**Walk-behind vacuum glazing robot for rough sites**

**Who needs it and why**
- Glazing contractors and hire fleets set large panes where no crane reaches and the ground is not yet paved.
- One operator walks with the machine, picks up a pane and sets it in its frame.
- We expect to sell 60 a year.

**Handling**
- 800 kg with the pane held close; at least 200 kg at 2,000 mm ahead of the front wheels.
- Middle of the pane up to 4,000 mm above the ground.
- Tilt through 180°, from face down through upright to face up.
- A quarter turn to either side, and a quarter turn in the pane's own plane.
- 80 mm of sideways correction without driving.

**Moving on site**
- Passes a 1,150 mm opening, ready to work but without a pane.
- 100 mm ground clearance.
- 3.5 km/h on the level; short 10% ramps with 800 kg.
- No more than 1,500 kg, for the trailer and for floor slabs.
- Rain, mud and grit every day.

**Safety**
- If half of the suction system fails, the other half still holds twice the pane's weight.
- The machine stops by itself before it tips, and the operator can still bring the load back.
- Loss of power must not drop the pane or the load.

**Energy**
- No exhaust and no trailing cable at work.
- 20 panes on one charge, from a 230 V site socket.

**Cost**
- Factory cost below €35,000 at 60 a year.
- Processes and suppliers are open.

The designer's answer:

**What 800 kg does to a small machine**

The pane hangs ahead of the front axle, so tipping forward rules the layout. With the boom level and drawn in, the pad faces stand 745 mm ahead of the axle: 800 × 9.81 × 0.745 = 5.8 kN·m. The tail carries 18 plates of 23.6 kg (0.150 m² × 20 mm of steel), centred 1.54 m behind the axle. That returns 6.4 kN·m, and chassis and batteries supply the margin.

Further out the load must fall. The chart is 800 kg drawn in, 600 at 500 mm out, 400 at 1,000, 280 at 1,500 and 200 at 2,000, and half of each with the pane turned sideways.

**Choices that decide the layout**

| Question | Taken | Alternative | Why it loses |
|---|---|---|---|
| Reach | Two stages of 1,000 mm | One stage of 2,000 mm | With 450 mm between bearings the outer tube grows from 1.55 to over 2.45 m. The drawn-in pane moves out by 0.9 m, and 5.8 kN·m becomes 12.9 |
| Sideways correction | Chassis slides ±50 mm on its drive axle | Slide at the head | Its mass would hang at the far end and come off the payload |
| Tilt | Cylinder, rocker and link | Cylinder straight onto the head | Over 180° its lever falls to nothing at the ends |
| Turning the pane | By hand, pin locks every 22.5° | Two powered joints | Two more drives with valves and hoses; the cost aim decides |
| Tip guard | Sprung rear leg with a switch | Computing from weight, angle and reach | Needs several sensors and still misses a slope |

**A boom that stays short**

Three S355 box sections nest: 100 × 120 × 6, 80 × 100 × 6 and 60 × 80 × 10 mm. The inner one is worst off with 800 kg drawn in. The pads are 930 mm ahead of its bearing: 7.3 kN·m over 40 cm³ gives 183 MPa from the pane alone, against a yield of 355.

A sequence valve sends the larger stage out first. With 600 kg at 500 mm out, the inner section then sees 5.5 kN·m; going first, it would see 8.4.

Between sections there are 4 mm a side. A 3 mm acetal sole and a 0.5 mm shim leave 0.5 mm. Each sole has a groove, so the inside bead of the tube's weld seam may lie on any face. As-rolled tube varies, so the sections are gauged and each sole gets none, one or two shims.

**Force at each axis**

Oil is limited to 18 MPa.

- **Lift:** two 63 mm cylinders push 56 kN each on a 604 mm lever with the boom level, 68 kN·m. The pane asks 800 × 9.81 × 2.31 = 18 kN·m, and the boom's own weight about 4 more.
- **Telescope:** a 50 mm cylinder pushes 35 kN. Raising 600 kg along a 55° boom takes 4.8 kN, plus the stages and friction.
- **Tilt:** pulling 38 kN on an effective 228 mm gives 8.7 kN·m with the head in line with the boom. The pane asks 800 × 9.81 × 0.454 = 3.6. At the face-down end the lever is only 82 mm and gives 3.1 kN·m, against an estimated 2.4.
- **Side shift:** 13.8 kN at the weaker side. Some 16 kN on the composite bushes, at a friction of 0.1, resists with 1.6 kN. The two 40 mm bars see about 4 kN × 143 mm / 6.3 cm³ = 91 MPa at full shift.
- **Drive:** one transaxle gives 500 N·m a wheel for seconds, or 2 × 500 / 0.228 = 4.4 kN. A 10% ramp with 5% rolling drag asks 3.2 kN at 2,175 kg.

Load-holding valves keep lift, telescope and tilt when power fails, and a spring brake holds the wheels.

**A leg that feels the machine tipping**

The twin rear wheels steer on a 50 mm kingpin, which a tiller turns. The chassis stands on this leg through a thrust bearing, and a spring preloaded to 485 N pushes the two apart. With about 38 kg of wheels, kingpin and tiller below it, the spring starts to lift the tail when the rear wheels carry 87 kg. After 3 mm of lift, at about 80 kg, a switch stops lifting, lowering, telescoping out and tilting. Drawing in stays free.

The same switch makes the drive slow to a halt at 0.2 m/s², and then lets it only creep back the way it came. With 600 kg at 500 mm out and the centre of gravity some 1.5 m high, this braking takes 1,975 × 0.2 × 1.5 / (9.81 × 1.65) = 37 kg off the 80 left on the rear wheels. From 4 km/h so gentle a halt would take 3.1 m. While the boom is out the drive is therefore held to 0.8 km/h, from which it halts in 0.12 m. A proximity switch in the side of the outer section sees the larger stage's tail. That stage goes out first and comes in last, so one switch serves both, and a broken wire leaves a creep.

Turned a quarter to the side, the pad faces stand 354 mm off centre, almost over the tyre's middle at 387. Two folding arms therefore carry small wheels about 1.36 m out to each side. They ride some 15 mm above level ground and catch the machine when it leans.

**Holding the glass**

Eight pads seal on a radius of 195 mm. At −70 kPa and a friction of 0.5 each holds 4.2 kN along the pane, 33 kN in all. Sealing on 166 mm, half of them would hold 12 kN, only 1.5 times a pane of 800 kg. Two circuits feed four pads each, lying crosswise, each with its own pump, tank and hand valve. Nothing electric can vent a pad.

**Made sixty times a year**

Cutting, folding and welding need no pattern or die, which suits both volume and cost.

| Pieces | Material | Process | What it asks of the shape |
|---|---|---|---|
| Rails, lugs, cheeks, levers | S355 | Laser-cut, welded | Flat outlines; pin bores reamed after welding |
| Tub | S235, 4 mm | Laser-cut, folded | Open ends, a drain in every bay |
| Covers, hood | DC01, 2 mm | Laser-cut, folded or rolled | Tapped pads where screws need thread |
| Boom, column, pad frame | S355 box section | Sawn, drilled | Straight lengths |
| Bosses, housings | S355 | Turned from hollow bar | Bore finished after welding |
| Pins, spindle, kingpin | 42CrMo4 | Turned, induction-hardened, ground | Plain shanks |
| Guide bars | Hardened shaft steel | Ground, hard-chromed | Threads in the soft core |
| Soles | Acetal | Cut from sheet | Stock 3 mm thickness |
| Ballast | S235 | Laser-cut | Hand hold in each plate |

Cylinders, transaxle, tyred wheels, power pack, valves, pumps, pads and batteries are bought. The front tyres bear 1,100 kg each, against about 1,800 kg on the axle. At full side shift one of them carries about 1,020 kg.

**Hoses across a moving boom**

Hoses rise inside the column, loop at the pivot and pass through a 2,200 mm energy chain to the nose. With both stages out, its bend is still 45 mm ahead of the shelf that carries its end. A loose loop serves the pad frame's rotation.

**Putting it together and getting back in**

The spine of rails and walls is welded and reamed on the bench, where the cylinder-foot bores lie open, then welded into the tub. Axle, steering and stabilizers follow, then pumps and electrics, lift cylinders and ballast. The boom is nested and shimmed on a bench and pinned on whole, then the head and pads. Batteries and covers go on last, so they come off first; each battery leaves sideways over the tub's edge.

**Check against the brief**

- **800 kg close in:** boom and cylinders bear it at rest; the fatigue of the boom's welds, above all the nose collar's on the inner section, is still to be worked out; stability to be tested, with an estimated 380 kg left on the rear wheels.
- **200 kg at 2,000 mm:** reach met, 2,517 mm. Fully out, tipping is estimated at 270 kg and the switch trips 80 × 1.65 / 2.745 = 48 kg earlier, at 222: a thin margin, to be tested. With 16 plates it would trip at 196, as the pads weigh 11 kg more than a set sealing on 166 mm.
- **Height 4,000 mm:** met, 4,438 mm at 55° with both stages out, so with 200 kg at most.
- **Tilt 180°:** met with the beam level and the boom at 20°. At other boom angles one end falls short of flat. With the beam upright and the boom in, the beam meets the rocker or the lower cylinder near the ends: missed there. Whenever the beam is not level, a switch must stop the tilt short of them and leave the way back free, with the boom out as well, since drawing in would close the gap. Still to be worked out are the angles at which it must trip, the places of the switches that feel tilt and beam, and a valve that shuts one way only. Clearing them takes a longer nose, which carries the 800 kg further out: is it enough if panes are laid flat with the beam level only?
- **Quarter turns:** met in angle, ±90° sideways and ±135° in plane. Turned sideways, the pane may weigh only half of the chart's figure, so 400 kg close in: would that do on your sites?
- **Sideways 80 mm:** met, 100 mm.
- **Twice the load on half the suction:** not shown yet. One circuit holds 4 × 0.119 m² × 70 kPa × 0.5 = 16.7 kN, against the 15.7 needed at 800 kg; with 6% to spare, it needs a friction of 0.47. Wet glass gives less by handbook values, so larger pads or a ledge under the pane must be added, and the friction must still be tested on wet glass.
- **Stops before tipping, way back free:** provided for boom, tilt and drive. The trip point is to be tested; so are the drive's halt and its creep limit, both with the boom out. Sideways only the folding arms catch the machine, and nothing tells yet whether they are out: each needs a switch, and the head a third that feels when the pane is turned, to block work with it until both arms are out.
- **Loss of power:** load-holding valves, brake and vacuum tanks are provided; how long the tanks hold a pane is to be tested.
- **No exhaust or trailing cable:** met, two 12 V batteries feed everything at work.
- **Opening 1,150 mm:** met with the beam upright and the arms folded, 1,030 mm over the crossbars, 990 over the tyres and 1,058 over the pads. With the beam level the pads span 2,024, so it must be turned first.
- **Clearance 100 mm:** met without a pane, 120 mm; how far the tyres sink under 800 kg is to be tested.
- **Mass 1,500 kg:** met. Nominally it is 1,260 kg; the summed pieces come nearer 1,375, to be confirmed on the scales.
- **3.5 km/h:** met with the boom drawn in, 4.0; 5% drag with 800 kg asks 122 N·m a wheel, of 135 rated. **Ramp:** to be tested with 800 kg. With the pane downhill and the centre of gravity about 0.9 m high, a 10% slope takes 2,175 × 0.1 × 0.9 / 1.65 = 119 kg off the rear wheels, of the 380 kg left on them. With the pane uphill the force suffices for seconds; motor heating to be tested.
- **20 panes:** 20 × (1.5 min × 170 A + 1 min × 78 A) = 111 Ah of 150, but vacuum pumps and controls come on top, and at 170 A a lead battery gives well below its rating. The whole duty must be worked out, with larger batteries if it falls short; to be tested. The 230 V charger is on board.
- **Rain and mud:** wipers, seals and drains are in place; to be tested.
- **Cost:** not costed; a full costing against the €35,000 is due before release. Hand-turned joints, cut-and-welded steel and bought drives serve it.

The model that follows has no tilt stop, no arm and slew switches and no answer to wet glass yet. All three must be in before a machine is released, and by then the pads, the ballast, the creep limit and all stops must be tested. Your answers on laying panes flat and on the load turned sideways are needed before then too.

design.py (build123d, millimetres) builds the pieces and their assembly, and ends with product, the parts list, where each made piece names the folder of its shop programs. Its other words: bodies: what moves as one, the first standing still; joins: how the copies of a body hold; joints: a tree, each at 0 in the pose drawn; stops: copies that meet at the end of a range; loops: pins that close a linkage; rolls: how it runs on the floor; springs: their two ends; cables: drawn only; order: each copy with the way it comes from, and how far; show: about six seconds of the product at work; along: threaded on before the wire is fixed; carries: the load of its use; yearly: how many are made in a year; spec: the ratings, loads, sizes and flows of such a product; drives: what moves each axis; tools: tool points with their payload. Part 1 of 6:

FILE: design.py
"""KS Robot 800 Offroad: a walk-behind vacuum glazing robot for panes of 800 kg.

x runs rearward from the front axle. Of each pair, copy 1 is the left one (-y).
Boom pieces are drawn along the boom from its pivot, head pieces from the tilt pin or the slew pin.
"""
import math

from build123d import *


# ---------------------------------------------------------------- pose
LIFT, TILT, SLEW = 19, -10, 22.5  # boom above level, head against the boom, frame to the right

# ---------------------------------------------------------------- cut edges
EDGE_BREAK, OPEN_HOLE = 0.3, 32  # on pieces too large to tumble, the edges that a hand meets are broken so much, and those of holes from this size up

# ---------------------------------------------------------------- chassis
TUB_FRONT, TUB_REAR, TUB_HALF, TUB_T, TUB_BOTTOM, TUB_TOP = 318, 1218, 397, 4, 140, 340
FLOOR = TUB_BOTTOM + TUB_T
RAIL_Y, RAIL_T, RAIL_FRONT, WALL_T = 176, 10, -165, 8
RAIL_OUT, REAR_WALL_X, MID_WALL_X, BRACE_X = RAIL_Y + RAIL_T, 1208, 810, 410
RAIL_WAYS, WALL_WAYS, WAY_D = [(520, 270), (900, 270)], [(-70, 285), (70, 285)], 70  # hose ways
DRAIN_D = 16  # at least one in the floor of every bay
DRAINS = [(785, 0), *[(x, s * y) for x, y in ((345, 140), (368, 290), (640, 290), (931, 288), (845, 118), (1185, 118)) for s in (-1, 1)]]
TAIL_Y, TAIL_T, TAIL_END, TAIL_LOW, TAIL_TOP = 50, 10, 1800, 430, 690
PIVOT, COLUMN_LEAN, COLUMN_SET = (1565, 1190), 12, 37
COLUMN_D, COLUMN_W, COLUMN_WALL, COLUMN_TOP, COLUMN_FOOT = 180, 100, 6, 50, -790
HOSE_EXITS, TILLER_EXIT, EXIT_D = [(-35, -175), (10, -185), (50, -195)], (-30, -440), 32
METER_Z, METER_HOLES, GAUGE_Z, GAUGE_Y, SUCTION_Z, TOWER_HOLES = -141, 31, -235, 22, -355, [(-62, -385), (-37, -385)]
HAND_HOLE, FACE_PLATE, FACE_T = 60, 76, 6  # gauges and suction valve are piped outside, then screwed over these holes
FACE_SCREWS, SUCTION_LEVER_Y, SUCTION_ARM = [(a * 31, b * 31) for a in (-1, 1) for b in (-1, 1)], 17, 29
FOOT, LIFT_Y, LIFT_EYE, LUG_T = (712, 230), 135, 52, 12  # lower pin of the lift cylinders
LIFT_IN, LIFT_OUT = LIFT_Y - LIFT_EYE / 2, LIFT_Y + LIFT_EYE / 2
BALLAST_BARS, BALLAST_BAR_D, BALLAST_Y, BALLAST_T, BALLAST_COUNT = [(1391, 601), (1756, 601)], 30, 120, 20, 9
BALLAST_OUT, COLLAR_L = BALLAST_Y + BALLAST_COUNT * BALLAST_T, 18

# ---------------------------------------------------------------- covers
COVER_T, COVER_HEM, COVER_LOW, COVER_HIGH, COVER_REAR = 2, 290, 634, 690, 1289
COVER_FRONT = TUB_FRONT - COVER_T
COVER_LINE = [(1204, 350), (COVER_REAR, COVER_HIGH), (723, COVER_HIGH), (638, COVER_LOW), (COVER_FRONT, COVER_LOW), (COVER_FRONT, TUB_TOP + 2)]
COVER_SCREWS, TOP_SCREWS = [(525, 313), (810, 313), (1040, 313)], [(345, COVER_LOW), (590, COVER_LOW), (850, COVER_HIGH), (1230, COVER_HIGH)]
COVER_SPLIT, FILLER_AT, FILLER_D = 780, (420, 70), 60  # the seam lets the top come off round the lift cylinders; the plug lies over the oil tank's cap
WELD_PAD, WELD_PAD_T, EARTH_AT, EARTH_X = 24, 10, (1180, 290), 925  # tapped pads give the screws in sheet their thread; the earth points of cover and chassis
HATCH_FRONT, HATCH_REAR, HATCH_HALF, HATCH_LAP = 735, 1275, 205, 25
HATCH_SPLIT = 975  # the seam lets both plates come off round the lift cylinders
HATCH_SCREWS = [(x, s * (HATCH_HALF - 11)) for x in (HATCH_FRONT + 20, HATCH_SPLIT - 20, HATCH_SPLIT + 20, HATCH_REAR - 20) for s in (-1, 1)]
LEVER_X, LEVER_YS, SPARE_YS, STOP_AT, ISOLATOR_AT = 468, (200, 240, 280, 320), (120, 160), (1109, 0), (290, 545)
LEVER_PIVOT, LEVER_L, LEVER_THROW = 87, 100, 20
SOCKET_Y, SOCKET_DOWN, PANEL_HOLE = 345, 110, 22.5  # charging inlet and tool socket in the rear wall
HOOD_HALF, HOOD_R, HOOD_TOP, HOOD_NOSE, HOOD_HEM, HOOD_POSTS = 203, 330, 632, -180, 286, [(240, 315), (292, 315)]
GUARD_AT, GUARD_R, GUARD_W, GUARD_T = (35, 305), 270, 162, 3

# ---------------------------------------------------------------- drive axle and side shift
TYRE_R, TYRE_W, TRACK, TYRE_LUGS, RIM_R, HUB_Y, WHEEL_PCD = 228, 216, 774, 15, 127, 397, 100
SHIFT, GUIDES, GUIDE_D, GUIDE_HOUSING_L, WIPER_D, WIPER_SEAT = 50, [(-110, 190), (125, 190)], 40, 66, 10, 8  # a wiper is this much wider than its bar
SHIFT_GAP = 4  # the cylinder's own ends stop the carrier this far from the guide housings, so that its thrust never bends a carrier plate
CARRIER_Y, CARRIER_T, CARRIER_LOW, CARRIER_TOP, CARRIER_FRONT = 245, 12, 120, 283, -180
CARRIER_OUT = CARRIER_Y + CARRIER_T
AXLE_BOLTS = [(x, TYRE_R + z) for x in (-50, 50) for z in (-30, 30)]
FRONT_BOLTS, FRONT_T = [(221, 205), (221, 233)], 6
SHIFT_AT, MOTOR_AT = (212, 235), (70, 435)
SHIFT_BOLTS = [(x, z) for x in (-29, 29) for z in (-29, 29)]
CAP_T = 6

# ---------------------------------------------------------------- steering
KING_X, REAR_R, REAR_W, REAR_Y, REAR_HUB, REAR_AXLE_D = 1650, 188, 150, 133, 190, 40
KING_FOOT, KING_FOOT_D, KING_D, KING_SEAT, KING_TOP, KING_BUSHES = 150, 65, 50, 428, 757, (515, 668)
HOUSING_LOW, HOUSING_TOP, DISC_Z, PEG_R, PEG_D, PEG_L = 450, 717, 388, 62, 24, 130
LEG_DROP, LEG_SPRING_L, LEG_SPRING_D, LEG_SPRING_WIRE = 8, 50, 72, 7  # a spring pushes the rear leg down so far when its wheels grow light
SPIGOT_D, SPIGOT_L, SEAL_D, SEAL_OD, SEAL_Z = 75, 14, 60, 80, 418  # the spring's cup
HUB_LOW, HUB_L, HUB_BOLTS, STEER_D = HOUSING_TOP + LEG_DROP, 64, (16, 49), 35
BRACKET_Z, BRACKET_TIP, STUB_TOP = 865, 1713, 895
SENSOR_GAP, SENSOR_L, SENSOR_SHELF, SENSOR_SCREWS = 2, 68, 915, [(-54, -12), (-54, 12)]  # the axle switch over the stub's end
BRACKET_ROOT = PIVOT[0] + (COLUMN_D / 2 - COLUMN_SET) / math.cos(math.radians(COLUMN_LEAN)) - (PIVOT[1] - BRACKET_Z) * math.tan(math.radians(COLUMN_LEAN))
BRACKET = dict(w=70, h=40, wall=4, r=8, start=BRACKET_ROOT - KING_X, end=BRACKET_TIP - KING_X - 8, mitres=(COLUMN_LEAN, -25))
TILLER, TILLER_WALL, TILLER_RISE, TILLER_BENDS, TILLER_RUNS = 40, 3, 68, (200, 120), (16, 150, 3)
TILLER_BOLTS, HOLDER_BOLTS, HOLDER_T = [(-36, 0), (36, 0)], [(-36, 70), (36, 70)], 4

# ---------------------------------------------------------------- kingpin thrust bearing 51110
THRUST_BORE, THRUST_OD, THRUST_H, THRUST_HB = 50, 70, 14, 52  # shaft washer's bore, outside, height, housing washer's bore
THRUST_R, THRUST_BALL, THRUST_N = 0.6, 7.938, 21  # corner radius, ball, balls

# ---------------------------------------------------------------- stabilizers
STAB_AT, STAB_ROOT, STAB_SWING, STAB_PAST = (378, 430), 224, 94, 2  # the heel stops the arm just past its notch
STAB_LEAN = 7.5  # the hinge leans outward, so that the wheel rises as the arm folds
STAB_KNUCKLE, STAB_KNUCKLE_L, STAB_NOSE, STAB_CRANK, STAB_PIN = 64, 80, 26, 12, 30  # the arm lies beside its hinge, so that it folds clear of the tub
STAB_W, STAB_H, STAB_DROP, STAB_FALL, STAB_END, STAB_HANDLE = 60, 50, 12, 134, 818, 748
STAB_WHEEL_D, STAB_WHEEL_W, STAB_WHEEL_SET = 130, 50, 10  # set inboard, the folded wheel stays within the tyres' width
STAB_LUG_T, STAB_LUG_R, STAB_INDEX_T, EYE_AT, EYE_R = 20, 58, 6, (-40, -3), 28
HANDLE_D, HANDLE_L, HANDLE_FOOT = 16, 260, -37
STAB_KNEE, STAB_TOP = STAB_FALL / math.tan(math.radians(STAB_DROP)), STAB_KNUCKLE / 2 + 0.5 + STAB_LUG_T
STAB_ARM = dict(w=STAB_W, h=STAB_H, wall=4, r=8, start=0, end=STAB_FALL / math.sin(math.radians(STAB_DROP)), mitres=(STAB_LEAN - STAB_DROP, -STAB_DROP / 2))
STAB_TIP = dict(STAB_ARM, end=STAB_END - STAB_KNEE, mitres=(STAB_DROP / 2, 0))
LATCH_AT, LATCH_T, LATCH_HUB, LATCH_TAIL, LATCH_RISE, LATCH_TIP, EAR_T = (112, 46), 15, 13, 62, 25, 10, 8
NOTCH_ROOT, NOTCH_W, POCKET, POCKET_W, POCKET_DEPTH = 33, LATCH_T + 1, (36, 66), LATCH_T + 0.5, 13  # the latch's tooth passes through the lug's notch into the knuckle's pocket
LATCH_PIN, LATCH_PIN_L, LATCH_BORE = 10, 50, 10.2  # ISO 7379
LATCH_WIRE, LATCH_COIL, LATCH_TURNS, LATCH_PITCH, LATCH_LEGS, LATCH_HOOK, LATCH_HOOK_R = 2, 7, 6, 2.25, (36, 5), 36, 4  # the spring's legs point so many degrees down
ARM_SLOPE, EAR_OUT = STAB_DROP - STAB_LEAN, LATCH_T / 2 + 0.5 + EAR_T
LATCH_HIGH = LATCH_AT[1] * math.cos(math.radians(ARM_SLOPE)) + (LATCH_AT[0] - STAB_KNUCKLE_L) * math.sin(math.radians(ARM_SLOPE)) - STAB_H / 2  # its pivot over the arm's top
LATCH_LIFT = round(LATCH_RISE + ARM_SLOPE + math.degrees(math.asin((LATCH_HIGH - LATCH_TIP) / LATCH_TAIL)), 2)  # until its tail meets the arm

# ---------------------------------------------------------------- boom
BOOM_Z, STROKE, PLATE = 175, 1000, 10
OUTER = dict(w=100, h=120, wall=6, r=10, start=-1330, end=215)  # walls
MIDDLE = dict(w=80, h=100, wall=6, r=10, start=-1420, end=205)
INNER = dict(w=60, h=80, wall=10, r=15, start=-1548, end=195)
BOOM_TOP, BOOM_SIDE, DOUBLER_T = BOOM_Z + OUTER["h"] / 2, OUTER["w"] / 2, 5
PAD_D, PAD_SPIGOT, COLLAR, COVER_HOLES, PAD_COVER_T = 40, 20, 80, 30, 8  # wear pads
SOLE_L, SOLE_KEY, SOLE_EDGE = 120, 60, 4  # a screw head this far from its pad keeps a tail's sole straight; the soles stay clear of the sections' corner radii
SOLE_T, SOLE_SHIM, PAD_SHIM = 3, 0.5, 1  # sole and shim leave 0.5 a side of the 4 between two sections
BEAD_W, BEAD_DEPTH = 16, 1  # each sole's groove bridges the section's seam; outer and middle boom are bought with the inside bead scarfed to 0.5
LIFT_LOCK_Y = BOOM_SIDE + 35  # where a set screw enters each lift pin's groove
BOOM_SWITCH_AT, BOOM_SWITCH_SET = (190, 200), 0.5  # it sees the first stage's tail only when this stage is in; its face stays so far inside the wall
LIFT_PIN, TELE_LUG_Y, SADDLE_X, SADDLE_T, SADDLE_BOLT = (-585, 150), 31, -1160, 20, 41
BOOM_EYE, BOOM_EYE_D, BARREL_TIES = (-281, 341), 45, (-770, -600, -400)
TELE_PIN = (BOOM_EYE[0], BOOM_TOP + 20)  # the upper cylinder is pinned under its barrel
SADDLE_HALF, SADDLE_EAR = 48, 12
UPPER_TAIL, UPPER_EYE, LOWER_TAIL, LOWER_EYE, TRUNNION = (-100, 296), (-1289, 296), (-280, 20), (-1428, 20), (-1282, 20)
TRUNNION_D, TRUNNION_L, TRUNNION_FLANGE, TRUNNION_T, TRUNNION_PCD = 25, 20, 58, 6, 44
PIPE_D, PIPE_PITCH, PIPE_Z, PIPE_CLAMPS, PIPE_CLAMP_L, PIPE_COVER_T = 10, 26, 212, (-700, -280), 30, 4
PIPE_YS, PIPE_ZS = [-BOOM_SIDE - WELD_PAD_T - PIPE_PITCH * k for k in (0.5, 1.5)], [PIPE_Z + s * PIPE_PITCH / 2 for s in (-1, 1)]
PIPE_RUNS, UNION_L, UNION_SEAT = [(-730, -100), (-780, -30)], 36, 10  # the inner pair is shorter, to give a spanner room at every union
CHAIN_Y, CHAIN_W, CHAIN_H, CHAIN_LOW, CHAIN_R, CHAIN_L = -96, 66, 45, 222, 100, 2200
CHAIN_ENDS, CHAIN_BRACKET = (-900, -595), 50  # a link lies behind the nose, not in the bend, so that the disc clears the bend with the pane face up
CHAIN_BEND = round((sum(CHAIN_ENDS) + math.pi * CHAIN_R - CHAIN_L) / 2)  # with both stages out it is still 45 ahead of the shelf
CHAIN_BED, CHAIN_EDGE, CHAIN_SCREWS, CHAIN_HOLES = CHAIN_LOW - CHAIN_H / 2, CHAIN_Y - CHAIN_W / 2, [x - CHAIN_BRACKET // 2 for x in CHAIN_ENDS], 18
TRAY_SCREWS, SKID_SCREWS, SKID_IN, SKID_T, RECEIVER_X, RECEIVER_HOLES = [(-1100, 138), (-930, 138)], (-90, -115), -76, 5, 75, 58
COUNTERSINK = 13.44  # ISO 10642 M6

# ---------------------------------------------------------------- nose and tilt linkage
NOSE_Y, TILT_PIN, ROCKER_PIN, TILT_BASE = 40, (-1856, 132), (-1627, 156), (-676, 486)
NOSE_COLLAR_X, NOSE_END_ZS, NOSE_COLLAR_ZS = -1484, (88, 213), (95, 270)  # two bulkheads tie the cheeks to the inner boom
NOSE_ARM_TOP = 435  # the upper edge of the arm that carries the tilt cylinder lies behind the energy chain
ROCKER_LINK, ROCKER_TOP, LINK_L, LEVER_PIN, FORK_Y = 383, 458, 394, (-83, 128), 20
LINK_T = 20

# ---------------------------------------------------------------- head and pad frame
SLEW_AT, SLEW_HALF, SLEW_STOP, DISC_X, DISC_R, ROTATE_R, ROTATE_PEG = (-100, 14), 58, 40, -118, 130, 90, 119
INDEX_PIN, INDEX_THREAD, INDEX_STEP, INDEX_TRAVEL = 12, 20, 22.5, 12
INDEX_HOLE = INDEX_PIN + 0.5
SLEW_INDEX_R, SLEW_LOCK_PIN, SLEW_LOCK_THREAD, KNUCKLE_NOSE = 80, 16, 24, 25
SPINDLE_D, SPINDLE_BLOCK, SPINDLE_SHIM, HUB_W, HUB_DEPTH = 50, (80, 40, -44), 2, 70, 100  # the block's width, depth and lower edge
DISC_HOLDS = [(-60, 0), (60, 0)]  # screws hold the index disc here while its seat is bored
BEAM, BEAM_HALF, BEAM_HUB, RIB_Z = 60, 825, 80, 60
BEAM_X = DISC_X - 2 * LUG_T - 1 - BEAM / 2
CROSSBAR, CROSSBAR_HALF, CROSSBAR_ZS, SLEEVE_IN, SLEEVE_WALL = 50, 515, (-760, -335, 335, 760), 28, 4
CROSSBAR_X = BEAM_X - BEAM / 2 - 1 - SLEEVE_WALL - CROSSBAR / 2
HALF_BEAM = dict(w=BEAM, h=BEAM, wall=4, r=8, start=BEAM_HUB / 2, end=BEAM_HALF)
CROSSBAR_TUBE = dict(w=CROSSBAR, h=CROSSBAR, wall=3, r=6, start=-CROSSBAR_HALF, end=CROSSBAR_HALF)
BEAM_SLEEVE = dict(w=BEAM + 10, h=BEAM + 10, wall=SLEEVE_WALL, r=8, start=-55, end=55)
CUP_SLEEVE = dict(w=CROSSBAR + 10, h=CROSSBAR + 10, wall=SLEEVE_WALL, r=8, start=-40, end=40)
CUP_Y, CUP_SET, CUP_R, CUP_H, CUP_PORT, STOP_IN = 325, 48, 204, 48, 70, 18
CUP_PLATE_R = CUP_R - 63  # the pad seals 9 inside its rim
LOCK_HOLE, BOSS_H = 7.5, 10  # each clamping lever's dog point enters a hole, so no sleeve hangs on friction
BEAM_HOLES, CROSSBAR_HOLES = [CROSSBAR_ZS[3] - SLEEVE_IN - 85 * k for k in range(7)], [CUP_Y + 75 * k for k in range(-3, 2)]  # pitches
GUIDE_L, GUIDE_BORE, SPRING_L, SPRING_D, SPRING_WIRE, CUP_TRAVEL = 60, 20.1, 40, 31, 3, 12
STEM_FACE, STEM_THREAD, STEM_UNDERCUT, STEM_TAIL = GUIDE_L + SPRING_L + 4, 20, 3, 27  # M16 at both ends; the undercut is to DIN 76-B

# ---------------------------------------------------------------- under the cover
DECK_T, FRONT_DECK, REAR_DECK = 3, (330, 590), (950, 1195)
DECK = TUB_TOP + DECK_T
DECK_SCREWS = (360, 575, 965, 1180)
BATTERY_X, BATTERY_Y, BATTERY, BATTERY_RODS = 931, 288, (483, 170, 240), 254
TANK_AT, TANK_HOLES, PUMP_AT, PUMP_HOLES, CHARGER_X, CHARGER_HOLES = (545, 288), 85, (1070, 118), 100, 480, 125
PACK_AT, PACK_HOLES, VALVE_Y, VALVE_HOLES, STAND_TOP, STAND_HALF = (470, -110), 85, 260, 102, 500, 92
BOX_AT, BOX, BOX_WALL, DRIVER_AT, DRIVER_HOLES = (1075, -62), (200, 210, 100), 3, (1075, 112), 80
LID_SCREWS = [(x, y) for x in (-90, 90) for y in (-95, 95)]
BOARD_AT, BOARD, BOARD_HOLES, STANDOFF = (-45, 0), (94, 170, 1.6), [(x, y) for x in (-41, 41) for y in (-79, 0, 79)], 10
TERMINALS = {  # the middles of the board's upright sockets
    **{name: (-40, y) for name, y in (("pump 1", -67), ("switch 1", -54), ("tower", -39), ("sounder", -23), ("meter", -11), ("receiver", 18), ("tiller", 40), ("switch 2", 54.5), ("pump 2", 67))},
    **{name: (x, -79) for name, x in (("pads", -26), ("levers", -13), ("axle", 3), ("pressure", 19))}, **{name: (x, 79) for name, x in (("valves", -22), ("cut-out", 2), ("charger", 20))},
    **{name: (40, y) for name, y in (("supply", -20), ("coils", 16), ("stop", 30), ("controller", 48))}}
CONTACTORS, CONTACTOR_HOLES, GLAND_YS, GLAND_ZS = [(48, -42), (48, 42)], 32, (-72, -48, -24, 0, 24, 48, 72), (74, 46)
FUSE_PITCH, FUSE_H = 25, 34
MINUS_AT = (48, 0)

# ---------------------------------------------------------------- cylinders: bore, tube, rod
LIFT_RAM, TELE_RAM, TILT_RAM, SHIFT_RAM = (63, 75, 40), (50, 60, 30), (60, 70, 30), (40, 50, 25)  # bores
LIFT_CLOSED, LIFT_STROKE, TILT_CLOSED, TILT_STROKE = 980, 680, 745, 560
SEQUENCE_SCREWS = [(50, 86), (115, 86)]
PRESSURE_PORT = (88, 0, 72)  # on the load side of each lift cylinder's holding valve
CLAMP_UP, CLAMP_HALF, CLAMP_T, CLAMP_H, CLAMP_CORNER, CLAMP_BOLTS = 565, 230, 35, 46, 1, (-205, -68, 68, 205)

# ---------------------------------------------------------------- standard parts
PITCH = {4: 0.7, 5: 0.8, 6: 1, 8: 1.25, 10: 1.5, 12: 1.75, 16: 2, 20: 2.5}
CLEAR = {4: 4.5, 5: 5.5, 6: 6.6, 8: 9, 10: 11, 12: 13.5}
FLATS = {6: 10, 8: 13, 10: 16, 12: 18, 16: 24, 20: 30}
CIRCLIPS = {20: (19, 1.2, 1.3), 25: (23.9, 1.2, 1.3), 30: (28.6, 1.5, 1.6), 40: (37.5, 1.75, 1.85)}  # DIN 471: groove, ring, groove width
BUSHES = {25: (28, 25), 30: (34, 30), 40: (44, 50), 50: (55, 40)}  # ISO 3547: outside, length
SHIM_RINGS = {20: (28, 2, 1), 25: (35, 2, 1), 30: (42, 2, 1), 40: (50, 1, 6)}  # DIN 988: outside, thickness, and how many lie behind a circlip; they are chosen to suit the fork as welded
PIN_PLAY, PIN_HEAD, PIN_FLOAT, SLIP = 0.05, 5, 0.5, 0.4
PIVOT_BOSS = 2 * (BOOM_SIDE + DOUBLER_T - SHIM_RINGS[40][1]) - 1  # a shim ring at each end fills the boom's fork
PINS = {  # diameter, grip
    "Pivot pin": (40, 2 * (BOOM_SIDE + DOUBLER_T + PLATE)), "Foot pin": (30, RAIL_OUT - LIFT_IN + LUG_T), "Lug pin": (20, 2 * (TELE_LUG_Y + PLATE)),
    "Rod pin": (20, 2 * (NOSE_Y + PLATE)), "Nose pin": (25, 2 * (NOSE_Y + PLATE)), "Link pin": (25, 2 * (FORK_Y + LUG_T)),
    "Stabilizer pin": (STAB_PIN, STAB_KNUCKLE + STAB_LUG_T + LUG_T + 1), "Tilt pin": (30, 2 * (NOSE_Y + PLATE)), "Slew pin": (30, 2 * (SLEW_HALF + LUG_T) + 1)}

X, Y, Z = Vector(1, 0, 0), Vector(0, 1, 0), Vector(0, 0, 1)
SIDES = (-1, 1)
LOW = (Align.CENTER, Align.CENTER, Align.MIN)
HIGH = (Align.CENTER, Align.CENTER, Align.MAX)


# ================================================================ drawing aids
def polar(r, degrees):
    return r * math.cos(math.radians(degrees)), r * math.sin(math.radians(degrees))


def about(centre, r):
    """A corner of an outline that is an arc round this centre; a negative radius is a hollow."""
    return (*centre, r, "arc")


def outline(*corners):
    """A face inside corners given anticlockwise: (x, y), (x, y, fillet radius) or about(centre, r)."""
    centres = [Vector(c[:2]) for c in corners]
    radii = [c[2] if len(c) == 4 else 0 for c in corners]
    runs = []
    for k in range(len(corners)):
        a, b, ra, rb = centres[k - 1], centres[k], radii[k - 1], radii[k]
        way = (b - a).normalized().rotate(Axis.Z, math.degrees(math.asin((ra - rb) / (b - a).length)))
        runs.append([a + way.cross(Z) * ra, b + way.cross(Z) * rb, way])
    for corner, before, after in zip(corners, runs, runs[1:] + runs[:1]):
        if len(corner) == 3:
            cut = corner[2] * math.tan(math.radians(before[2].get_angle(after[2])) / 2)
            before[1], after[0] = before[1] - before[2] * cut, after[0] + after[2] * cut
    with BuildSketch() as face:
        with BuildLine():
            for corner, before, after in zip(corners, runs, runs[1:] + runs[:1]):
                Line(*before[:2])
                if len(corner) > 2:
                    TangentArc(before[1], after[0], tangent=before[2])
        make_face()
    return face.sketch


def strip(points, t, r):
    """The section of a bent sheet that lies left of these points; a third number is that bend's own inside radius."""
    spots = [Vector(p[:2]) for p in points]
    ways = [(b - a).normalized() for a, b in zip(spots, spots[1:])]
    near, far = [], []
    for point, spot, a, b in zip(points, spots, ways[:1] + ways, ways + ways[-1:]):
        other, turn = spot + Z.cross(a + b) * (t / (1 + a.dot(b))), a.cross(b).Z
        inside = point[2] if len(point) > 2 else r
        radii = [(), ()] if abs(turn) < 1e-6 else [(inside + t,), (inside,)][:: 1 if turn > 0 else -1]
        near.append((spot.X, spot.Y, *radii[0]))
        far.append((other.X, other.Y, *radii[1]))
    return outline(*near, *far[::-1])


def rectangle(x0, x1, y0, y1, r=0):
    return outline(*[(x, y, r) if r else (x, y) for x, y in ((x0, y0), (x1, y0), (x1, y1), (x0, y1))])


def plate(t, shape, *holes):
    """A flat piece from z = 0 to t; each hole is a diameter followed by its places."""
    with BuildPart() as part:
        extrude(shape, t, dir=Z)
        for d, *places in holes:
            with Locations(*places):
                Cylinder(d / 2, t, align=LOW, mode=Mode.SUBTRACT)
    return part.part


def rims(part, way=Axis.Z):
    """The outlines of a piece's two outermost faces across this axis, and their holes that a finger or a hose passes."""
    levels = part.faces().filter_by(way).group_by(way)
    faces = levels[0] + levels[-1]
    wires = [face.outer_wire() for face in faces] + [hole for face in faces for hole in face.inner_wires() if round(hole.length / math.pi) >= OPEN_HOLE]
    return [e for wire in wires for e in wire.edges()]


def hole_mouths(tube):
    """The edges of the holes in the four outer faces of a box section along x."""
    return [hole.edge() for way in (Axis.Y, Axis.Z) for k in (0, -1) for hole in tube.faces().sort_by(way)[k].inner_wires()]


def break_edges(edges, edge):
    """Breaks these edges of the part being built; edge = 0 leaves the blank as it is cut."""
    if edge:
        chamfer(edges, edge)


def dressed(blank, edge):
    """A flat piece with its rims broken on both faces."""
    with BuildPart() as part:
        add(blank)
        break_edges(rims(part), edge)
    return part.part


def turned(*profile):
    """A round piece about z from the corners (radius, z) of its half section."""
    with BuildPart() as part:
        revolve(Plane.XZ * outline(*profile), Axis.Z)
    return part.part


def ring(d, bore, length, edge=0.5):
    """A sleeve from z = 0, with a lead-in at both mouths."""
    r, i = d / 2, bore / 2
    return turned((i + edge, 0), (r - edge, 0), (r, edge), (r, length - edge), (r - edge, length), (i + edge, length), (i, length - edge), (i, edge))


def box_tube(w, h, wall, r, start, end, mitres=(0, 0)):
    """A length of hollow section along x, w across y and h high; a mitre moves the top of its cut toward +x."""
    a, b = (h * math.tan(math.radians(m)) for m in mitres)
    with BuildPart() as tube:
        with BuildSketch(Plane.YZ.offset(start - h)):
            RectangleRounded(w, h, r)
            RectangleRounded(w - 2 * wall, h - 2 * wall, r - wall, mode=Mode.SUBTRACT)
        extrude(amount=end - start + 2 * h)
        extrude(Plane.XZ * outline((start - a, -h), (end - b, -h), (end + b, h), (start + a, h)), w, both=True, mode=Mode.INTERSECT)
    return tube.part


def axis(point, way, across=None):
    """The place at a point whose z runs this way."""
    return Location(Plane(point, x_dir=across, z_dir=way))


def rod(d, start, way, length, mode=Mode.ADD):
    """Adds a round bar to the part being built."""
    with Locations(axis(start, way)):
        Cylinder(d / 2, length, align=LOW, mode=mode)


def drill(d, start, way, depth):
    rod(d, start, way, depth, Mode.SUBTRACT)


def tap(d, start, way, depth):
    """A blind thread, drilled three pitches deeper."""
    drill(d, start, way, depth)
    drill(round(d - PITCH[d] + 0.01, 1), start, way, depth + 3 * PITCH[d])


def block(x0, x1, y0, y1, z0, z1, r=0, mode=Mode.ADD):
    """Adds a block with rounded upright edges to the part being built."""
    extrude(Pos(0, 0, z0) * rectangle(x0, x1, y0, y1, r), z1 - z0, dir=Z, mode=mode)


def pipe(d, r, *points):
    """Adds a bent pipe to the part being built."""
    with BuildLine() as path:
        FilletPolyline(*points, radius=r)
    with BuildSketch(Plane(points[0], z_dir=Vector(points[1]) - Vector(points[0]))) as section:
        Circle(d / 2)
    sweep(section.sketch, path.wire())


def side(y, t):
    """Stands a plate drawn in x and z between y and y + t."""
    return Pos(0, y + t, 0) * Rot(90, 0, 0)


def pair(inner, t, frame=Pos()):
    return [frame * side(-inner - t, t), frame * side(inner, t)]


def across(x, flip=1, t=0):
    """Stands a plate drawn in y and z at x; flip = -1 turns it to the other side."""
    return axis((x + t * (flip < 0), 0, 0), X * flip, Y * flip)


def on_y(spot, y, way):
    return axis((spot[0], y, spot[1]), Y * way, X)


def outward(spots, y, frame=Pos(), way=1):
    """Places at -y, then at +y, whose z points away from the middle (way = -1: toward it)."""
    return [frame * on_y(spot, s * y, s * way) for s in SIDES for spot in spots]


def aimed(start, end, y=0):
    """The place at start whose x points at end, both given in x and z."""
    return Pos(start[0], y, start[1]) * Rot(0, -math.degrees(math.atan2(end[1] - start[1], end[0] - start[0])), 0)


def at(frame, *point):
    return (frame * Pos(*point)).position


def spot(frame, x, z):
    point = at(frame, x, 0, z)
    return point.X, point.Z


def way_of(frame, way):
    return at(frame, *way) - frame.position


def copies(piece, places):
    return [place * piece for place in places]


# ================================================================ where the links stand
COLUMN = Pos(PIVOT[0], 0, PIVOT[1]) * Rot(0, COLUMN_LEAN, 0) * Pos(-COLUMN_SET, 0, 0)
BOOM = Pos(PIVOT[0], 0, PIVOT[1]) * Rot(0, LIFT, 0)
TUBES = BOOM * Pos(0, 0, BOOM_Z)
HEAD = BOOM * Pos(TILT_PIN[0], 0, TILT_PIN[1]) * Rot(0, TILT, 0)
KNUCKLE = HEAD * Pos(SLEW_AT[0], 0, SLEW_AT[1])
FRAME = KNUCKLE * Rot(0, 0, -SLEW)
KING = Pos(KING_X, 0, 0)
HINGES = [Pos(STAB_AT[0], s * STAB_AT[1], STAB_ROOT) * Rot(-s * STAB_LEAN, 0, 0) for s in SIDES]
STABS = [hinge * Rot(0, 0, STAB_SWING * s) for hinge, s in zip(HINGES, SIDES)]
ARMS = [stab * Pos(STAB_KNUCKLE_L, s * STAB_CRANK, 0) * Rot(0, -STAB_LEAN, 0) for stab, s in zip(STABS, SIDES)]
LATCHES = [stab * Pos(LATCH_AT[0], s * STAB_CRANK, LATCH_AT[1]) for stab, s in zip(STABS, SIDES)]
LIFT_TOP = spot(BOOM, *LIFT_PIN)
LIFT_L = math.dist(FOOT, LIFT_TOP)
LIFTS = [aimed(FOOT, LIFT_TOP, s * LIFT_Y) for s in SIDES]
CLAMP = aimed(FOOT, LIFT_TOP) * Pos(CLAMP_UP, 0, 0)
UPPER, LOWER = (BOOM * Pos(x, 0, z) * Rot(0, 0, 180) for x, z in (UPPER_TAIL, LOWER_TAIL))
ROCKER_FOOT, LINK_FOOT = spot(BOOM, *ROCKER_PIN), spot(HEAD, *LEVER_PIN)
SPAN = math.dist(ROCKER_FOOT, LINK_FOOT)
ROCKER = aimed(ROCKER_FOOT, LINK_FOOT) * Rot(0, math.degrees(math.acos((SPAN**2 + ROCKER_LINK**2 - LINK_L**2) / (2 * SPAN * ROCKER_LINK))), 0)
LINK = aimed(LINK_FOOT, spot(ROCKER, ROCKER_LINK, 0))
TILT_L = math.dist(spot(BOOM, *TILT_BASE), spot(ROCKER, ROCKER_TOP, 0))
TILTER = aimed(spot(BOOM, *TILT_BASE), spot(ROCKER, ROCKER_TOP, 0)) * Rot(180, 0, 0)
TILLER_START = KING * Pos(30, 0, HUB_LOW + HUB_L / 2)
TILLER_END = TILLER_START * Pos(TILLER_RUNS[0] + TILLER_RUNS[2] + polar(sum(TILLER_BENDS), TILLER_RISE)[1] + polar(TILLER_RUNS[1], TILLER_RISE)[0], 0,
                                sum(TILLER_BENDS) - polar(sum(TILLER_BENDS), TILLER_RISE)[0] + polar(TILLER_RUNS[1], TILLER_RISE)[1])
REAR_WALL = aimed(COVER_LINE[1], COVER_LINE[0])
SOCKETS = [REAR_WALL * Pos(SOCKET_DOWN, s * SOCKET_Y, 0) for s in SIDES]
CONTROLS = Pos(*BOX_AT, DECK)
BATTERIES = [Pos(BATTERY_X, s * BATTERY_Y, FLOOR) for s in SIDES]
TANKS, PUMPS = ([Pos(x, s * y, FLOOR + WELD_PAD_T) for s in SIDES] for x, y in (TANK_AT, PUMP_AT))
CHARGER, PACK, VALVES, DRIVER = Pos(CHARGER_X, 0, FLOOR + WELD_PAD_T), Pos(*PACK_AT, DECK), Pos(LEVER_X, VALVE_Y, STAND_TOP), Pos(*DRIVER_AT, DECK)
TOWER = COLUMN * Pos(-COLUMN_D / 2 - 28, -COLUMN_W / 2 - 32, TOWER_HOLES[0][1] + 22)
RECEIVER = BOOM * Pos(RECEIVER_X, 0, BOOM_TOP + WELD_PAD_T)
SLEEVES = [FRAME * Pos(BEAM_X, 1, z - math.copysign(SLEEVE_IN, z)) for z in CROSSBAR_ZS]
CUP_SPOTS = [(s * CUP_Y, z, math.copysign(CUP_SET, z) * (1 if abs(z) == max(CROSSBAR_ZS) else -1)) for z in CROSSBAR_ZS for s in SIDES]
HOLDERS = [FRAME * Pos(CROSSBAR_X + 1, y, z) for y, z, _ in CUP_SPOTS]
STEMS = [FRAME * axis((CROSSBAR_X + 1 + GUIDE_L / 2, y, z + off), -X, Y * -math.copysign(1, y)) for y, z, off in CUP_SPOTS]
CUPS = [place * Pos(0, 0, STEM_FACE) for place in STEMS]


def round_tube(size, x):
    """The middles of the top, left, bottom and right faces of a boom section, z outward and x along the boom."""
    return [axis(X * x + way * (size["h" if way.Z else "w"] / 2), way, X) for way in (Z, -Y, -Z, Y)]


def mouth(size):
    return round_tube(size, size["start"] + COLLAR / 2)


def tail(size):
    """As at the mouth, with x toward the middle of the section."""
    return [place * Rot(0, 0, 180) for place in round_tube(size, size["end"] - COLLAR / 2 - 5)]


def feet(frame, x=0, y=0, z=0):
    """The two screw places of a unit, either side of its middle."""
    return [frame * Pos(s * x, s * y, z) for s in SIDES]


def xy(places):
    return [(p.position.X, p.position.Y) for p in places]


# ================================================================ chassis
def make_tub(edge=EDGE_BREAK):
    with BuildPart() as tub:
        section = strip([(-TUB_HALF, TUB_TOP), (-TUB_HALF, TUB_BOTTOM), (TUB_HALF, TUB_BOTTOM), (TUB_HALF, TUB_TOP)], TUB_T, 5)
        extrude(Plane.YZ.offset(TUB_FRONT) * section, TUB_REAR - TUB_FRONT, dir=X)
        for x, z in COVER_SCREWS:
            drill(CLEAR[6], (x, -TUB_HALF, z), Y, 2 * TUB_HALF)
        for x, y in DRAINS:
            drill(DRAIN_D, (x, y, FLOOR), -Z, TUB_T)
        underside, *_, wall_tops = tub.faces().filter_by(Axis.Z).group_by(Axis.Z)
        break_edges([*rims(tub, Axis.X), *wall_tops.edges(), *underside.edges().filter_by(GeomType.CIRCLE)], edge)
    return tub.part


def make_weld_pad():
    return plate(WELD_PAD_T, rectangle(-WELD_PAD / 2, WELD_PAD / 2, -WELD_PAD / 2, WELD_PAD / 2, 2), (6, (0, 0)))


def make_rail(edge=EDGE_BREAK):
    shape = outline((RAIL_FRONT, FLOOR, 15), (-36, FLOOR), about((0, TYRE_R), -36), (36, FLOOR), (REAR_WALL_X, FLOOR), (REAR_WALL_X, TUB_TOP), (RAIL_FRONT, TUB_TOP, 60))
    with BuildPart() as rail:
        add(plate(RAIL_T, shape, (60 + SLIP, *GUIDES), (32, SHIFT_AT), (8, *[(SHIFT_AT[0] + x, SHIFT_AT[1] + z) for x, z in SHIFT_BOLTS]), (30, FOOT), (WAY_D, *RAIL_WAYS)))
        for x in DECK_SCREWS:
            tap(6, (x, TUB_TOP, RAIL_T / 2), -Y, 12)
        break_edges(rims(rail), edge)
    return rail.part


def make_cross_wall():
    return plate(WALL_T, rectangle(-RAIL_Y, RAIL_Y, FLOOR, TUB_TOP), (WAY_D, *WALL_WAYS))


def wall_to_tub(inner):
    out = TUB_HALF - TUB_T
    return outline((inner, FLOOR), (out - 8, FLOOR), (out, FLOOR + 8), (out, TUB_TOP), (inner, TUB_TOP))


def make_outer_wall():
    return plate(WALL_T, wall_to_tub(RAIL_OUT))


def make_rear_wall():
    return plate(WALL_T, wall_to_tub(TAIL_Y + TAIL_T))


def make_tail_plate(edge=EDGE_BREAK):
    front = MID_WALL_X + WALL_T
    shape = outline((front, FLOOR), (TUB_REAR, FLOOR), (1385, 285, 60), (1400, 345, 60), (1465, TAIL_LOW, 60), (TAIL_END, TAIL_LOW, 30), (TAIL_END, TAIL_TOP, 30),
                    (1505, TAIL_TOP), (1500, 735, 10), (1295, 735, 10), (1215, TUB_TOP, 15), (front, TUB_TOP))
    return dressed(plate(TAIL_T, shape, (BALLAST_BAR_D + 1, *BALLAST_BARS), (WAY_D, RAIL_WAYS[1])), edge)


def make_column():
    """Drawn along x, which stands upright; its z is the column's front."""
    bar = at(COLUMN.inverse(), BALLAST_BARS[0][0], 0, BALLAST_BARS[0][1])
    with BuildPart() as column:
        add(box_tube(COLUMN_W, COLUMN_D, COLUMN_WALL, 12, COLUMN_FOOT, COLUMN_TOP))
        for d, (x, z) in ((60 + SLIP, (COLUMN_SET, 0)), (BALLAST_BAR_D + 1, (bar.X, bar.Z))):
            drill(d, (z, -COLUMN_W / 2, -x), Y, COLUMN_W)
        for d, (x, z) in [*[(EXIT_D, p) for p in (*HOSE_EXITS, TILLER_EXIT)], *[(6, p) for p in TOWER_HOLES]]:
            drill(d, (z, -COLUMN_W / 2, -x), Y, COLUMN_WALL + 2)
        front = [(HAND_HOLE, 0, GAUGE_Z), (HAND_HOLE, 0, SUCTION_Z), (14, 0, METER_Z), *[(4, 0, METER_Z + s * METER_HOLES) for s in SIDES]]
        for d, y, z in front + [(4, a, z + b) for z in (GAUGE_Z, SUCTION_Z) for a, b in FACE_SCREWS]:
            drill(d, (z, y, COLUMN_D / 2), -Z, COLUMN_WALL + 2)
    return column.part


def make_grommet():
    r, t = EXIT_D / 2, COLUMN_WALL
    return turned((r - 2, -t - 2), (r + 3.5, -t - 2), (r + 3.5, -t), (r, -t), (r, 0), (r + 3.5, 0), (r + 3.5, 2), (r - 2, 2))


def make_column_cap():
    return plate(4, rectangle(3 - COLUMN_D / 2, COLUMN_D / 2 - 3, 3 - COLUMN_W / 2, COLUMN_W / 2 - 3, 9))


def make_pivot_boss():
    return ring(60, BUSHES[40][0], PIVOT_BOSS)


def make_guide_housing():
    """The bush lies between the seats of two wipers."""
    bore, seat, top = BUSHES[GUIDE_D][0] / 2, (GUIDE_D + WIPER_D) / 2, GUIDE_HOUSING_L
    mouth_half = [(bore, WIPER_SEAT + 0.5), (bore + 0.5, WIPER_SEAT), (seat, WIPER_SEAT), (seat, 0.5), (seat + 0.5, 0), (29.5, 0), (30, 0.5)]
    return turned(*mouth_half, *[(r, top - z) for r, z in mouth_half[::-1]])


def make_wiper(d):
    """Drawn from the floor of its seat; the lip looks outward."""
    r, out = d / 2, (d + WIPER_D) / 2
    return turned((r + 1, 0), (out, 0), (out, 5), (r + 2.5, 5), (r + 0.8, 7), (r - 0.2, 7), (r + 1, 4))


def make_foot_lug():
    return plate(LUG_T, outline((FOOT[0] - 70, FLOOR), (MID_WALL_X, FLOOR), (MID_WALL_X, FOOT[1] + 10), about(FOOT, 40)), (30, FOOT))


def make_foot_boss():
    return ring(56, 30, RAIL_Y - LIFT_OUT)


def tub_side(z):
    """Where the tub's wall lies from the right stabilizer's leaning hinge, at this height over the arm's root."""
    lean = math.radians(STAB_LEAN)
    return (TUB_HALF - STAB_AT[1] - z * math.sin(lean)) / math.cos(lean)


def lug_root(z):
    return (-STAB_LUG_R, tub_side(z)), (BRACE_X + 40 - STAB_AT[0], tub_side(z))


def make_stabilizer_lug():
    """Spans both outer walls, which take the moment of a wheel that catches a kerb."""
    with BuildPart() as lug:
        add(plate(STAB_LUG_T, outline(*lug_root(STAB_TOP - STAB_LUG_T), about((0, 0), STAB_LUG_R)), (STAB_PIN, (0, 0))))
        notch = rectangle(NOTCH_ROOT, 2 * STAB_LUG_R, STAB_CRANK - NOTCH_W / 2, STAB_CRANK + NOTCH_W / 2, 3)
        extrude(Rot(0, 0, STAB_SWING) * notch, STAB_LUG_T, dir=Z, mode=Mode.SUBTRACT)
    return lug.part


def make_lower_lug():
    return plate(LUG_T, outline(*lug_root(-STAB_KNUCKLE / 2 - 0.5 - LUG_T), about((0, 0), 35)), (STAB_PIN, (0, 0)))


def make_lifting_eye():
    return plate(LUG_T, outline((-30, 0), (30, 0), about((0, 35), EYE_R)), (30, (0, 35)))


def make_hood_post():
    with BuildPart() as post:
        Cylinder(12.5, HOOD_HALF - RAIL_OUT, align=LOW)
        Hole(4)
    return post.part


def make_ballast_spacer():
    with BuildPart() as spacer:
        Cylinder(22.5, BALLAST_Y - TAIL_Y - TAIL_T, align=LOW)
        Hole(BALLAST_BAR_D / 2 + 0.5)
    return spacer.part


def make_kingpin_housing():
    """The spring's room lies below and the wiper's seat above; the bushes' bore is reamed in the welded chassis."""
    room, neck, top = SPIGOT_L + LEG_SPRING_L, TAIL_TOP - HOUSING_LOW, HOUSING_TOP - HOUSING_LOW
    wide, bore, seat = SPIGOT_D / 2 + 0.5, BUSHES[KING_D][0] / 2, (KING_D + WIPER_D) / 2
    return turned((wide + 1, 0), (TAIL_Y - 0.5, 0), (TAIL_Y, 0.5), (TAIL_Y, neck), (40, neck + 10), (40, top - 0.5), (39.5, top), (seat + 0.5, top), (seat, top - 0.5), (seat, top - WIPER_SEAT),
                  (bore + 0.5, top - WIPER_SEAT), (bore, top - WIPER_SEAT - 0.5), (bore, room + 0.5), (bore + 0.5, room), (wide, room), (wide, 1))


def make_steering_peg():
    with BuildPart() as peg:
        Cylinder(PEG_D / 2, PEG_L, align=LOW)
    return peg.part


def make_steering_bracket():
    with BuildPart() as bracket:
        add(box_tube(**BRACKET))
        drill(50 + SLIP, (0, 0, BRACKET["h"] / 2), -Z, BRACKET["h"])
        for x, y in SENSOR_SCREWS:
            drill(4, (x, y, BRACKET["h"] / 2), -Z, BRACKET["wall"] + 2)
    return bracket.part


def make_steering_boss():
    """Guards the stub and leaves it 1 all round, so that only the housing's two bushes guide the leg."""
    return ring(50, STEER_D + 2, 52)


def make_ballast_plate(edge=EDGE_BREAK):
    shape = outline((1234, 338, 8), (1408, 338, 12), (1450, 464, 85), (1858, 464, 12), (1858, 699, 20), (1322, 699, 12))
    with BuildPart() as ballast:
        add(plate(BALLAST_T, shape, (BALLAST_BAR_D + 1, *[(x, z - 0.5) for x, z in BALLAST_BARS])))
        with BuildSketch():
            with Locations((1561, 666)):
                SlotOverall(150, 26)  # hand hold
        extrude(amount=BALLAST_T, mode=Mode.SUBTRACT)
        break_edges(rims(ballast), edge)
    return ballast.part


def make_ballast_bar(edge=EDGE_BREAK):
    with BuildPart() as bar:
        Cylinder(BALLAST_BAR_D / 2, 2 * (BALLAST_OUT + COLLAR_L + 10))
        break_edges(rims(bar), edge)
    return bar.part

def make_ballast_collar():
    with BuildPart() as collar:
        add(ring(52, BALLAST_BAR_D + 0.2, COLLAR_L, 1))
        drill(8, (0, 26, COLLAR_L / 2), -Y, 14)
    return collar.part


# ================================================================ covers
TOP_EDGE = [Pos(x, s * (TUB_HALF - WELD_PAD / 2), z) for s in SIDES for x, z in TOP_SCREWS]


def cover_sheet(mode, y0=-TUB_HALF):
    """The top's folded sheet from y0 to the right edge, ahead of its seam (INTERSECT) or behind it (SUBTRACT), with the hatches' opening and its screw holes."""
    with BuildPart() as sheet:
        extrude(Plane.XZ.offset(-y0) * strip(COVER_LINE, COVER_T, 3), TUB_HALF - y0, dir=Y)
        block(HATCH_FRONT + HATCH_LAP, HATCH_REAR - HATCH_LAP, HATCH_LAP - HATCH_HALF, HATCH_HALF - HATCH_LAP, COVER_LOW + 40, COVER_HIGH, 10, Mode.SUBTRACT)
        for place in [Vector(*p, COVER_HIGH) for p in HATCH_SCREWS] + [p.position for p in TOP_EDGE]:
            drill(CLEAR[6], place, -Z, COVER_T)
        block(0, COVER_SPLIT + (0.5 if mode == Mode.SUBTRACT else -0.5), -TUB_HALF, TUB_HALF, TUB_TOP, COVER_HIGH, mode=mode)
    return sheet.part


def make_cover_top(edge=EDGE_BREAK):
    """Lifts straight off the power pack and the valves, once the front hatch and the levers' knobs are off."""
    with BuildPart() as top:
        add(cover_sheet(Mode.INTERSECT))
        with BuildSketch(Plane.XY.offset(COVER_LOW)):
            with Locations(*[(LEVER_X, y) for y in SPARE_YS + LEVER_YS]):
                SlotOverall(60, 14)
            with Locations(FILLER_AT):
                Circle(FILLER_D / 2)
        extrude(amount=-COVER_T, mode=Mode.SUBTRACT)
        drill(PANEL_HOLE, (COVER_FRONT, *ISOLATOR_AT), X, COVER_T)
        step = top.faces().filter_by(Axis.Z).filter_by_position(Axis.Z, COVER_LOW - 1, COVER_LOW + 1)[0]
        slots = [e for slot in step.inner_wires() if len(slot.edges()) > 1 for e in slot.edges()]
        break_edges([*rims(top, Axis.Y), *slots], edge)
    return top.part


def make_right_cover(edge=EDGE_BREAK):
    with BuildPart() as cover:
        add(cover_sheet(Mode.SUBTRACT, TAIL_Y + TAIL_T + 4))
        drill(PANEL_HOLE, SOCKETS[1].position, way_of(SOCKETS[1], -Z), COVER_T)
        seam = cover.faces().sort_by(Axis.X)[0]
        break_edges([*rims(cover, Axis.Y), *seam.edges()], edge)
    return cover.part


def make_left_cover(edge=EDGE_BREAK):
    return mirror(make_right_cover(edge), Plane.XZ)


def make_filler_plug():
    r = FILLER_D / 2
    return turned((0, 0), (r - 2, 0), (r - 2, -6), (r, -6), (r + 1, -COVER_T), (r, -COVER_T), (r, 0), (r + 4, 0), (r + 2, 2), (0, 2))


def make_cover_side(edge=EDGE_BREAK):
    """Comes off sideways with its half of the rear cover; that battery then lifts out over the tub's edge."""
    shape = outline((COVER_FRONT, COVER_HEM), (COVER_LINE[0][0], COVER_HEM), COVER_LINE[0], *[(*p, 5) for p in COVER_LINE[1:5]])
    return dressed(plate(COVER_T, shape, (CLEAR[6], *COVER_SCREWS)), edge)


def make_front_hatch(edge=EDGE_BREAK):
    with BuildPart() as hatch:
        add(plate(COVER_T, rectangle(HATCH_FRONT, HATCH_SPLIT - 0.5, -HATCH_HALF, HATCH_HALF, 8), (CLEAR[6], *HATCH_SCREWS[:4])))
        for y in (-LIFT_Y, LIFT_Y):
            block(HATCH_FRONT + 22, HATCH_REAR, y - 43, y + 43, 0, COVER_T, 30, Mode.SUBTRACT)  # the lift cylinders swing in these
        break_edges(rims(hatch), edge)
    return hatch.part


def make_rear_hatch(edge=EDGE_BREAK):
    shape = rectangle(HATCH_SPLIT + 0.5, HATCH_REAR, -HATCH_HALF, HATCH_HALF, 8)
    return dressed(plate(COVER_T, shape, (CLEAR[6], *HATCH_SCREWS[4:]), (PANEL_HOLE, STOP_AT)), edge)


HOOD_LINE = [(COVER_FRONT - 1, HOOD_TOP), (HOOD_NOSE, HOOD_TOP, HOOD_R - COVER_T), (HOOD_NOSE, HOOD_HEM)]


def make_hood(edge=EDGE_BREAK):
    with BuildPart() as hood:
        extrude(Plane.XZ * strip(HOOD_LINE, COVER_T, 3), HOOD_HALF, both=True)
        hem, rear = hood.faces().sort_by(Axis.Z)[0], hood.faces().sort_by(Axis.X)[-1]
        break_edges([*rims(hood, Axis.Y), *hem.edges(), *rear.edges()], edge)
    return hood.part


def make_hood_side(edge=EDGE_BREAK):
    with BuildPart() as panel:
        add(plate(COVER_T, outline(HOOD_LINE[0], (HOOD_NOSE, HOOD_TOP, HOOD_R), HOOD_LINE[2], (HOOD_LINE[0][0], HOOD_HEM)), (CLEAR[8], *HOOD_POSTS)))
        arch = outline((HOOD_NOSE - 10, HOOD_HEM - 10), (200, HOOD_HEM - 10), (200, 535, 150), (-40, 535, 170), (HOOD_NOSE - 10, 385))
        extrude(arch, COVER_T, dir=Z, mode=Mode.SUBTRACT)
        break_edges(rims(panel), edge)
    return panel.part


def make_mudguard(edge=EDGE_BREAK):
    end, low = GUARD_R / math.sqrt(2) + 24, GUARD_R / math.sqrt(2) - 24
    with BuildPart() as guard:
        extrude(Plane.XZ * strip([(end, low), (0, GUARD_R * math.sqrt(2), GUARD_R - GUARD_T), (-end, low)], GUARD_T, 0), GUARD_W, dir=Y)
        fillet(guard.edges().filter_by(GeomType.LINE).filter_by(lambda e: abs(e.length - GUARD_T) < 0.01 and e.center().Y > 1 and abs(e.center().X) > end - 3), 30)
        break_edges([e for e in rims(guard, Axis.Y) if e.geom_type == GeomType.CIRCLE], edge)  # the break runs on round both corners and along both ends
    return guard.part


# ================================================================ drive axle and side shift
def make_carrier_plate(edge=EDGE_BREAK):
    front = CARRIER_FRONT + FRONT_T
    shape = outline((front, CARRIER_LOW), (170, CARRIER_LOW, 30), (245, 195, 30), (245, CARRIER_TOP, 20), (31, CARRIER_TOP), about((0, TYRE_R), -31), (-31, CARRIER_TOP), (front, CARRIER_TOP))
    return dressed(plate(CARRIER_T, shape, (GUIDE_D + 0.1, *GUIDES), (CLEAR[10], *AXLE_BOLTS), (CLEAR[12], SHIFT_AT)), edge)


def make_carrier_tab():
    return plate(WALL_T, rectangle(CARRIER_Y - 40, CARRIER_Y, 180, 258), (8, *FRONT_BOLTS))


def make_front_plate(edge=EDGE_BREAK):
    shape = rectangle(-CARRIER_OUT, CARRIER_OUT, CARRIER_LOW, CARRIER_TOP, 6)
    return dressed(plate(FRONT_T, shape, (CLEAR[8], *[(s * y, z) for y, z in FRONT_BOLTS for s in SIDES])), edge)


def tapped_bar(d, length, ends=SIDES):
    with BuildPart() as bar:
        Cylinder(d / 2, length)
        for s in ends:
            tap(10, (0, 0, s * length / 2), Z * -s, 22)
    return bar.part


def make_guide_bar():
    return tapped_bar(GUIDE_D - PIN_PLAY, 2 * CARRIER_OUT)
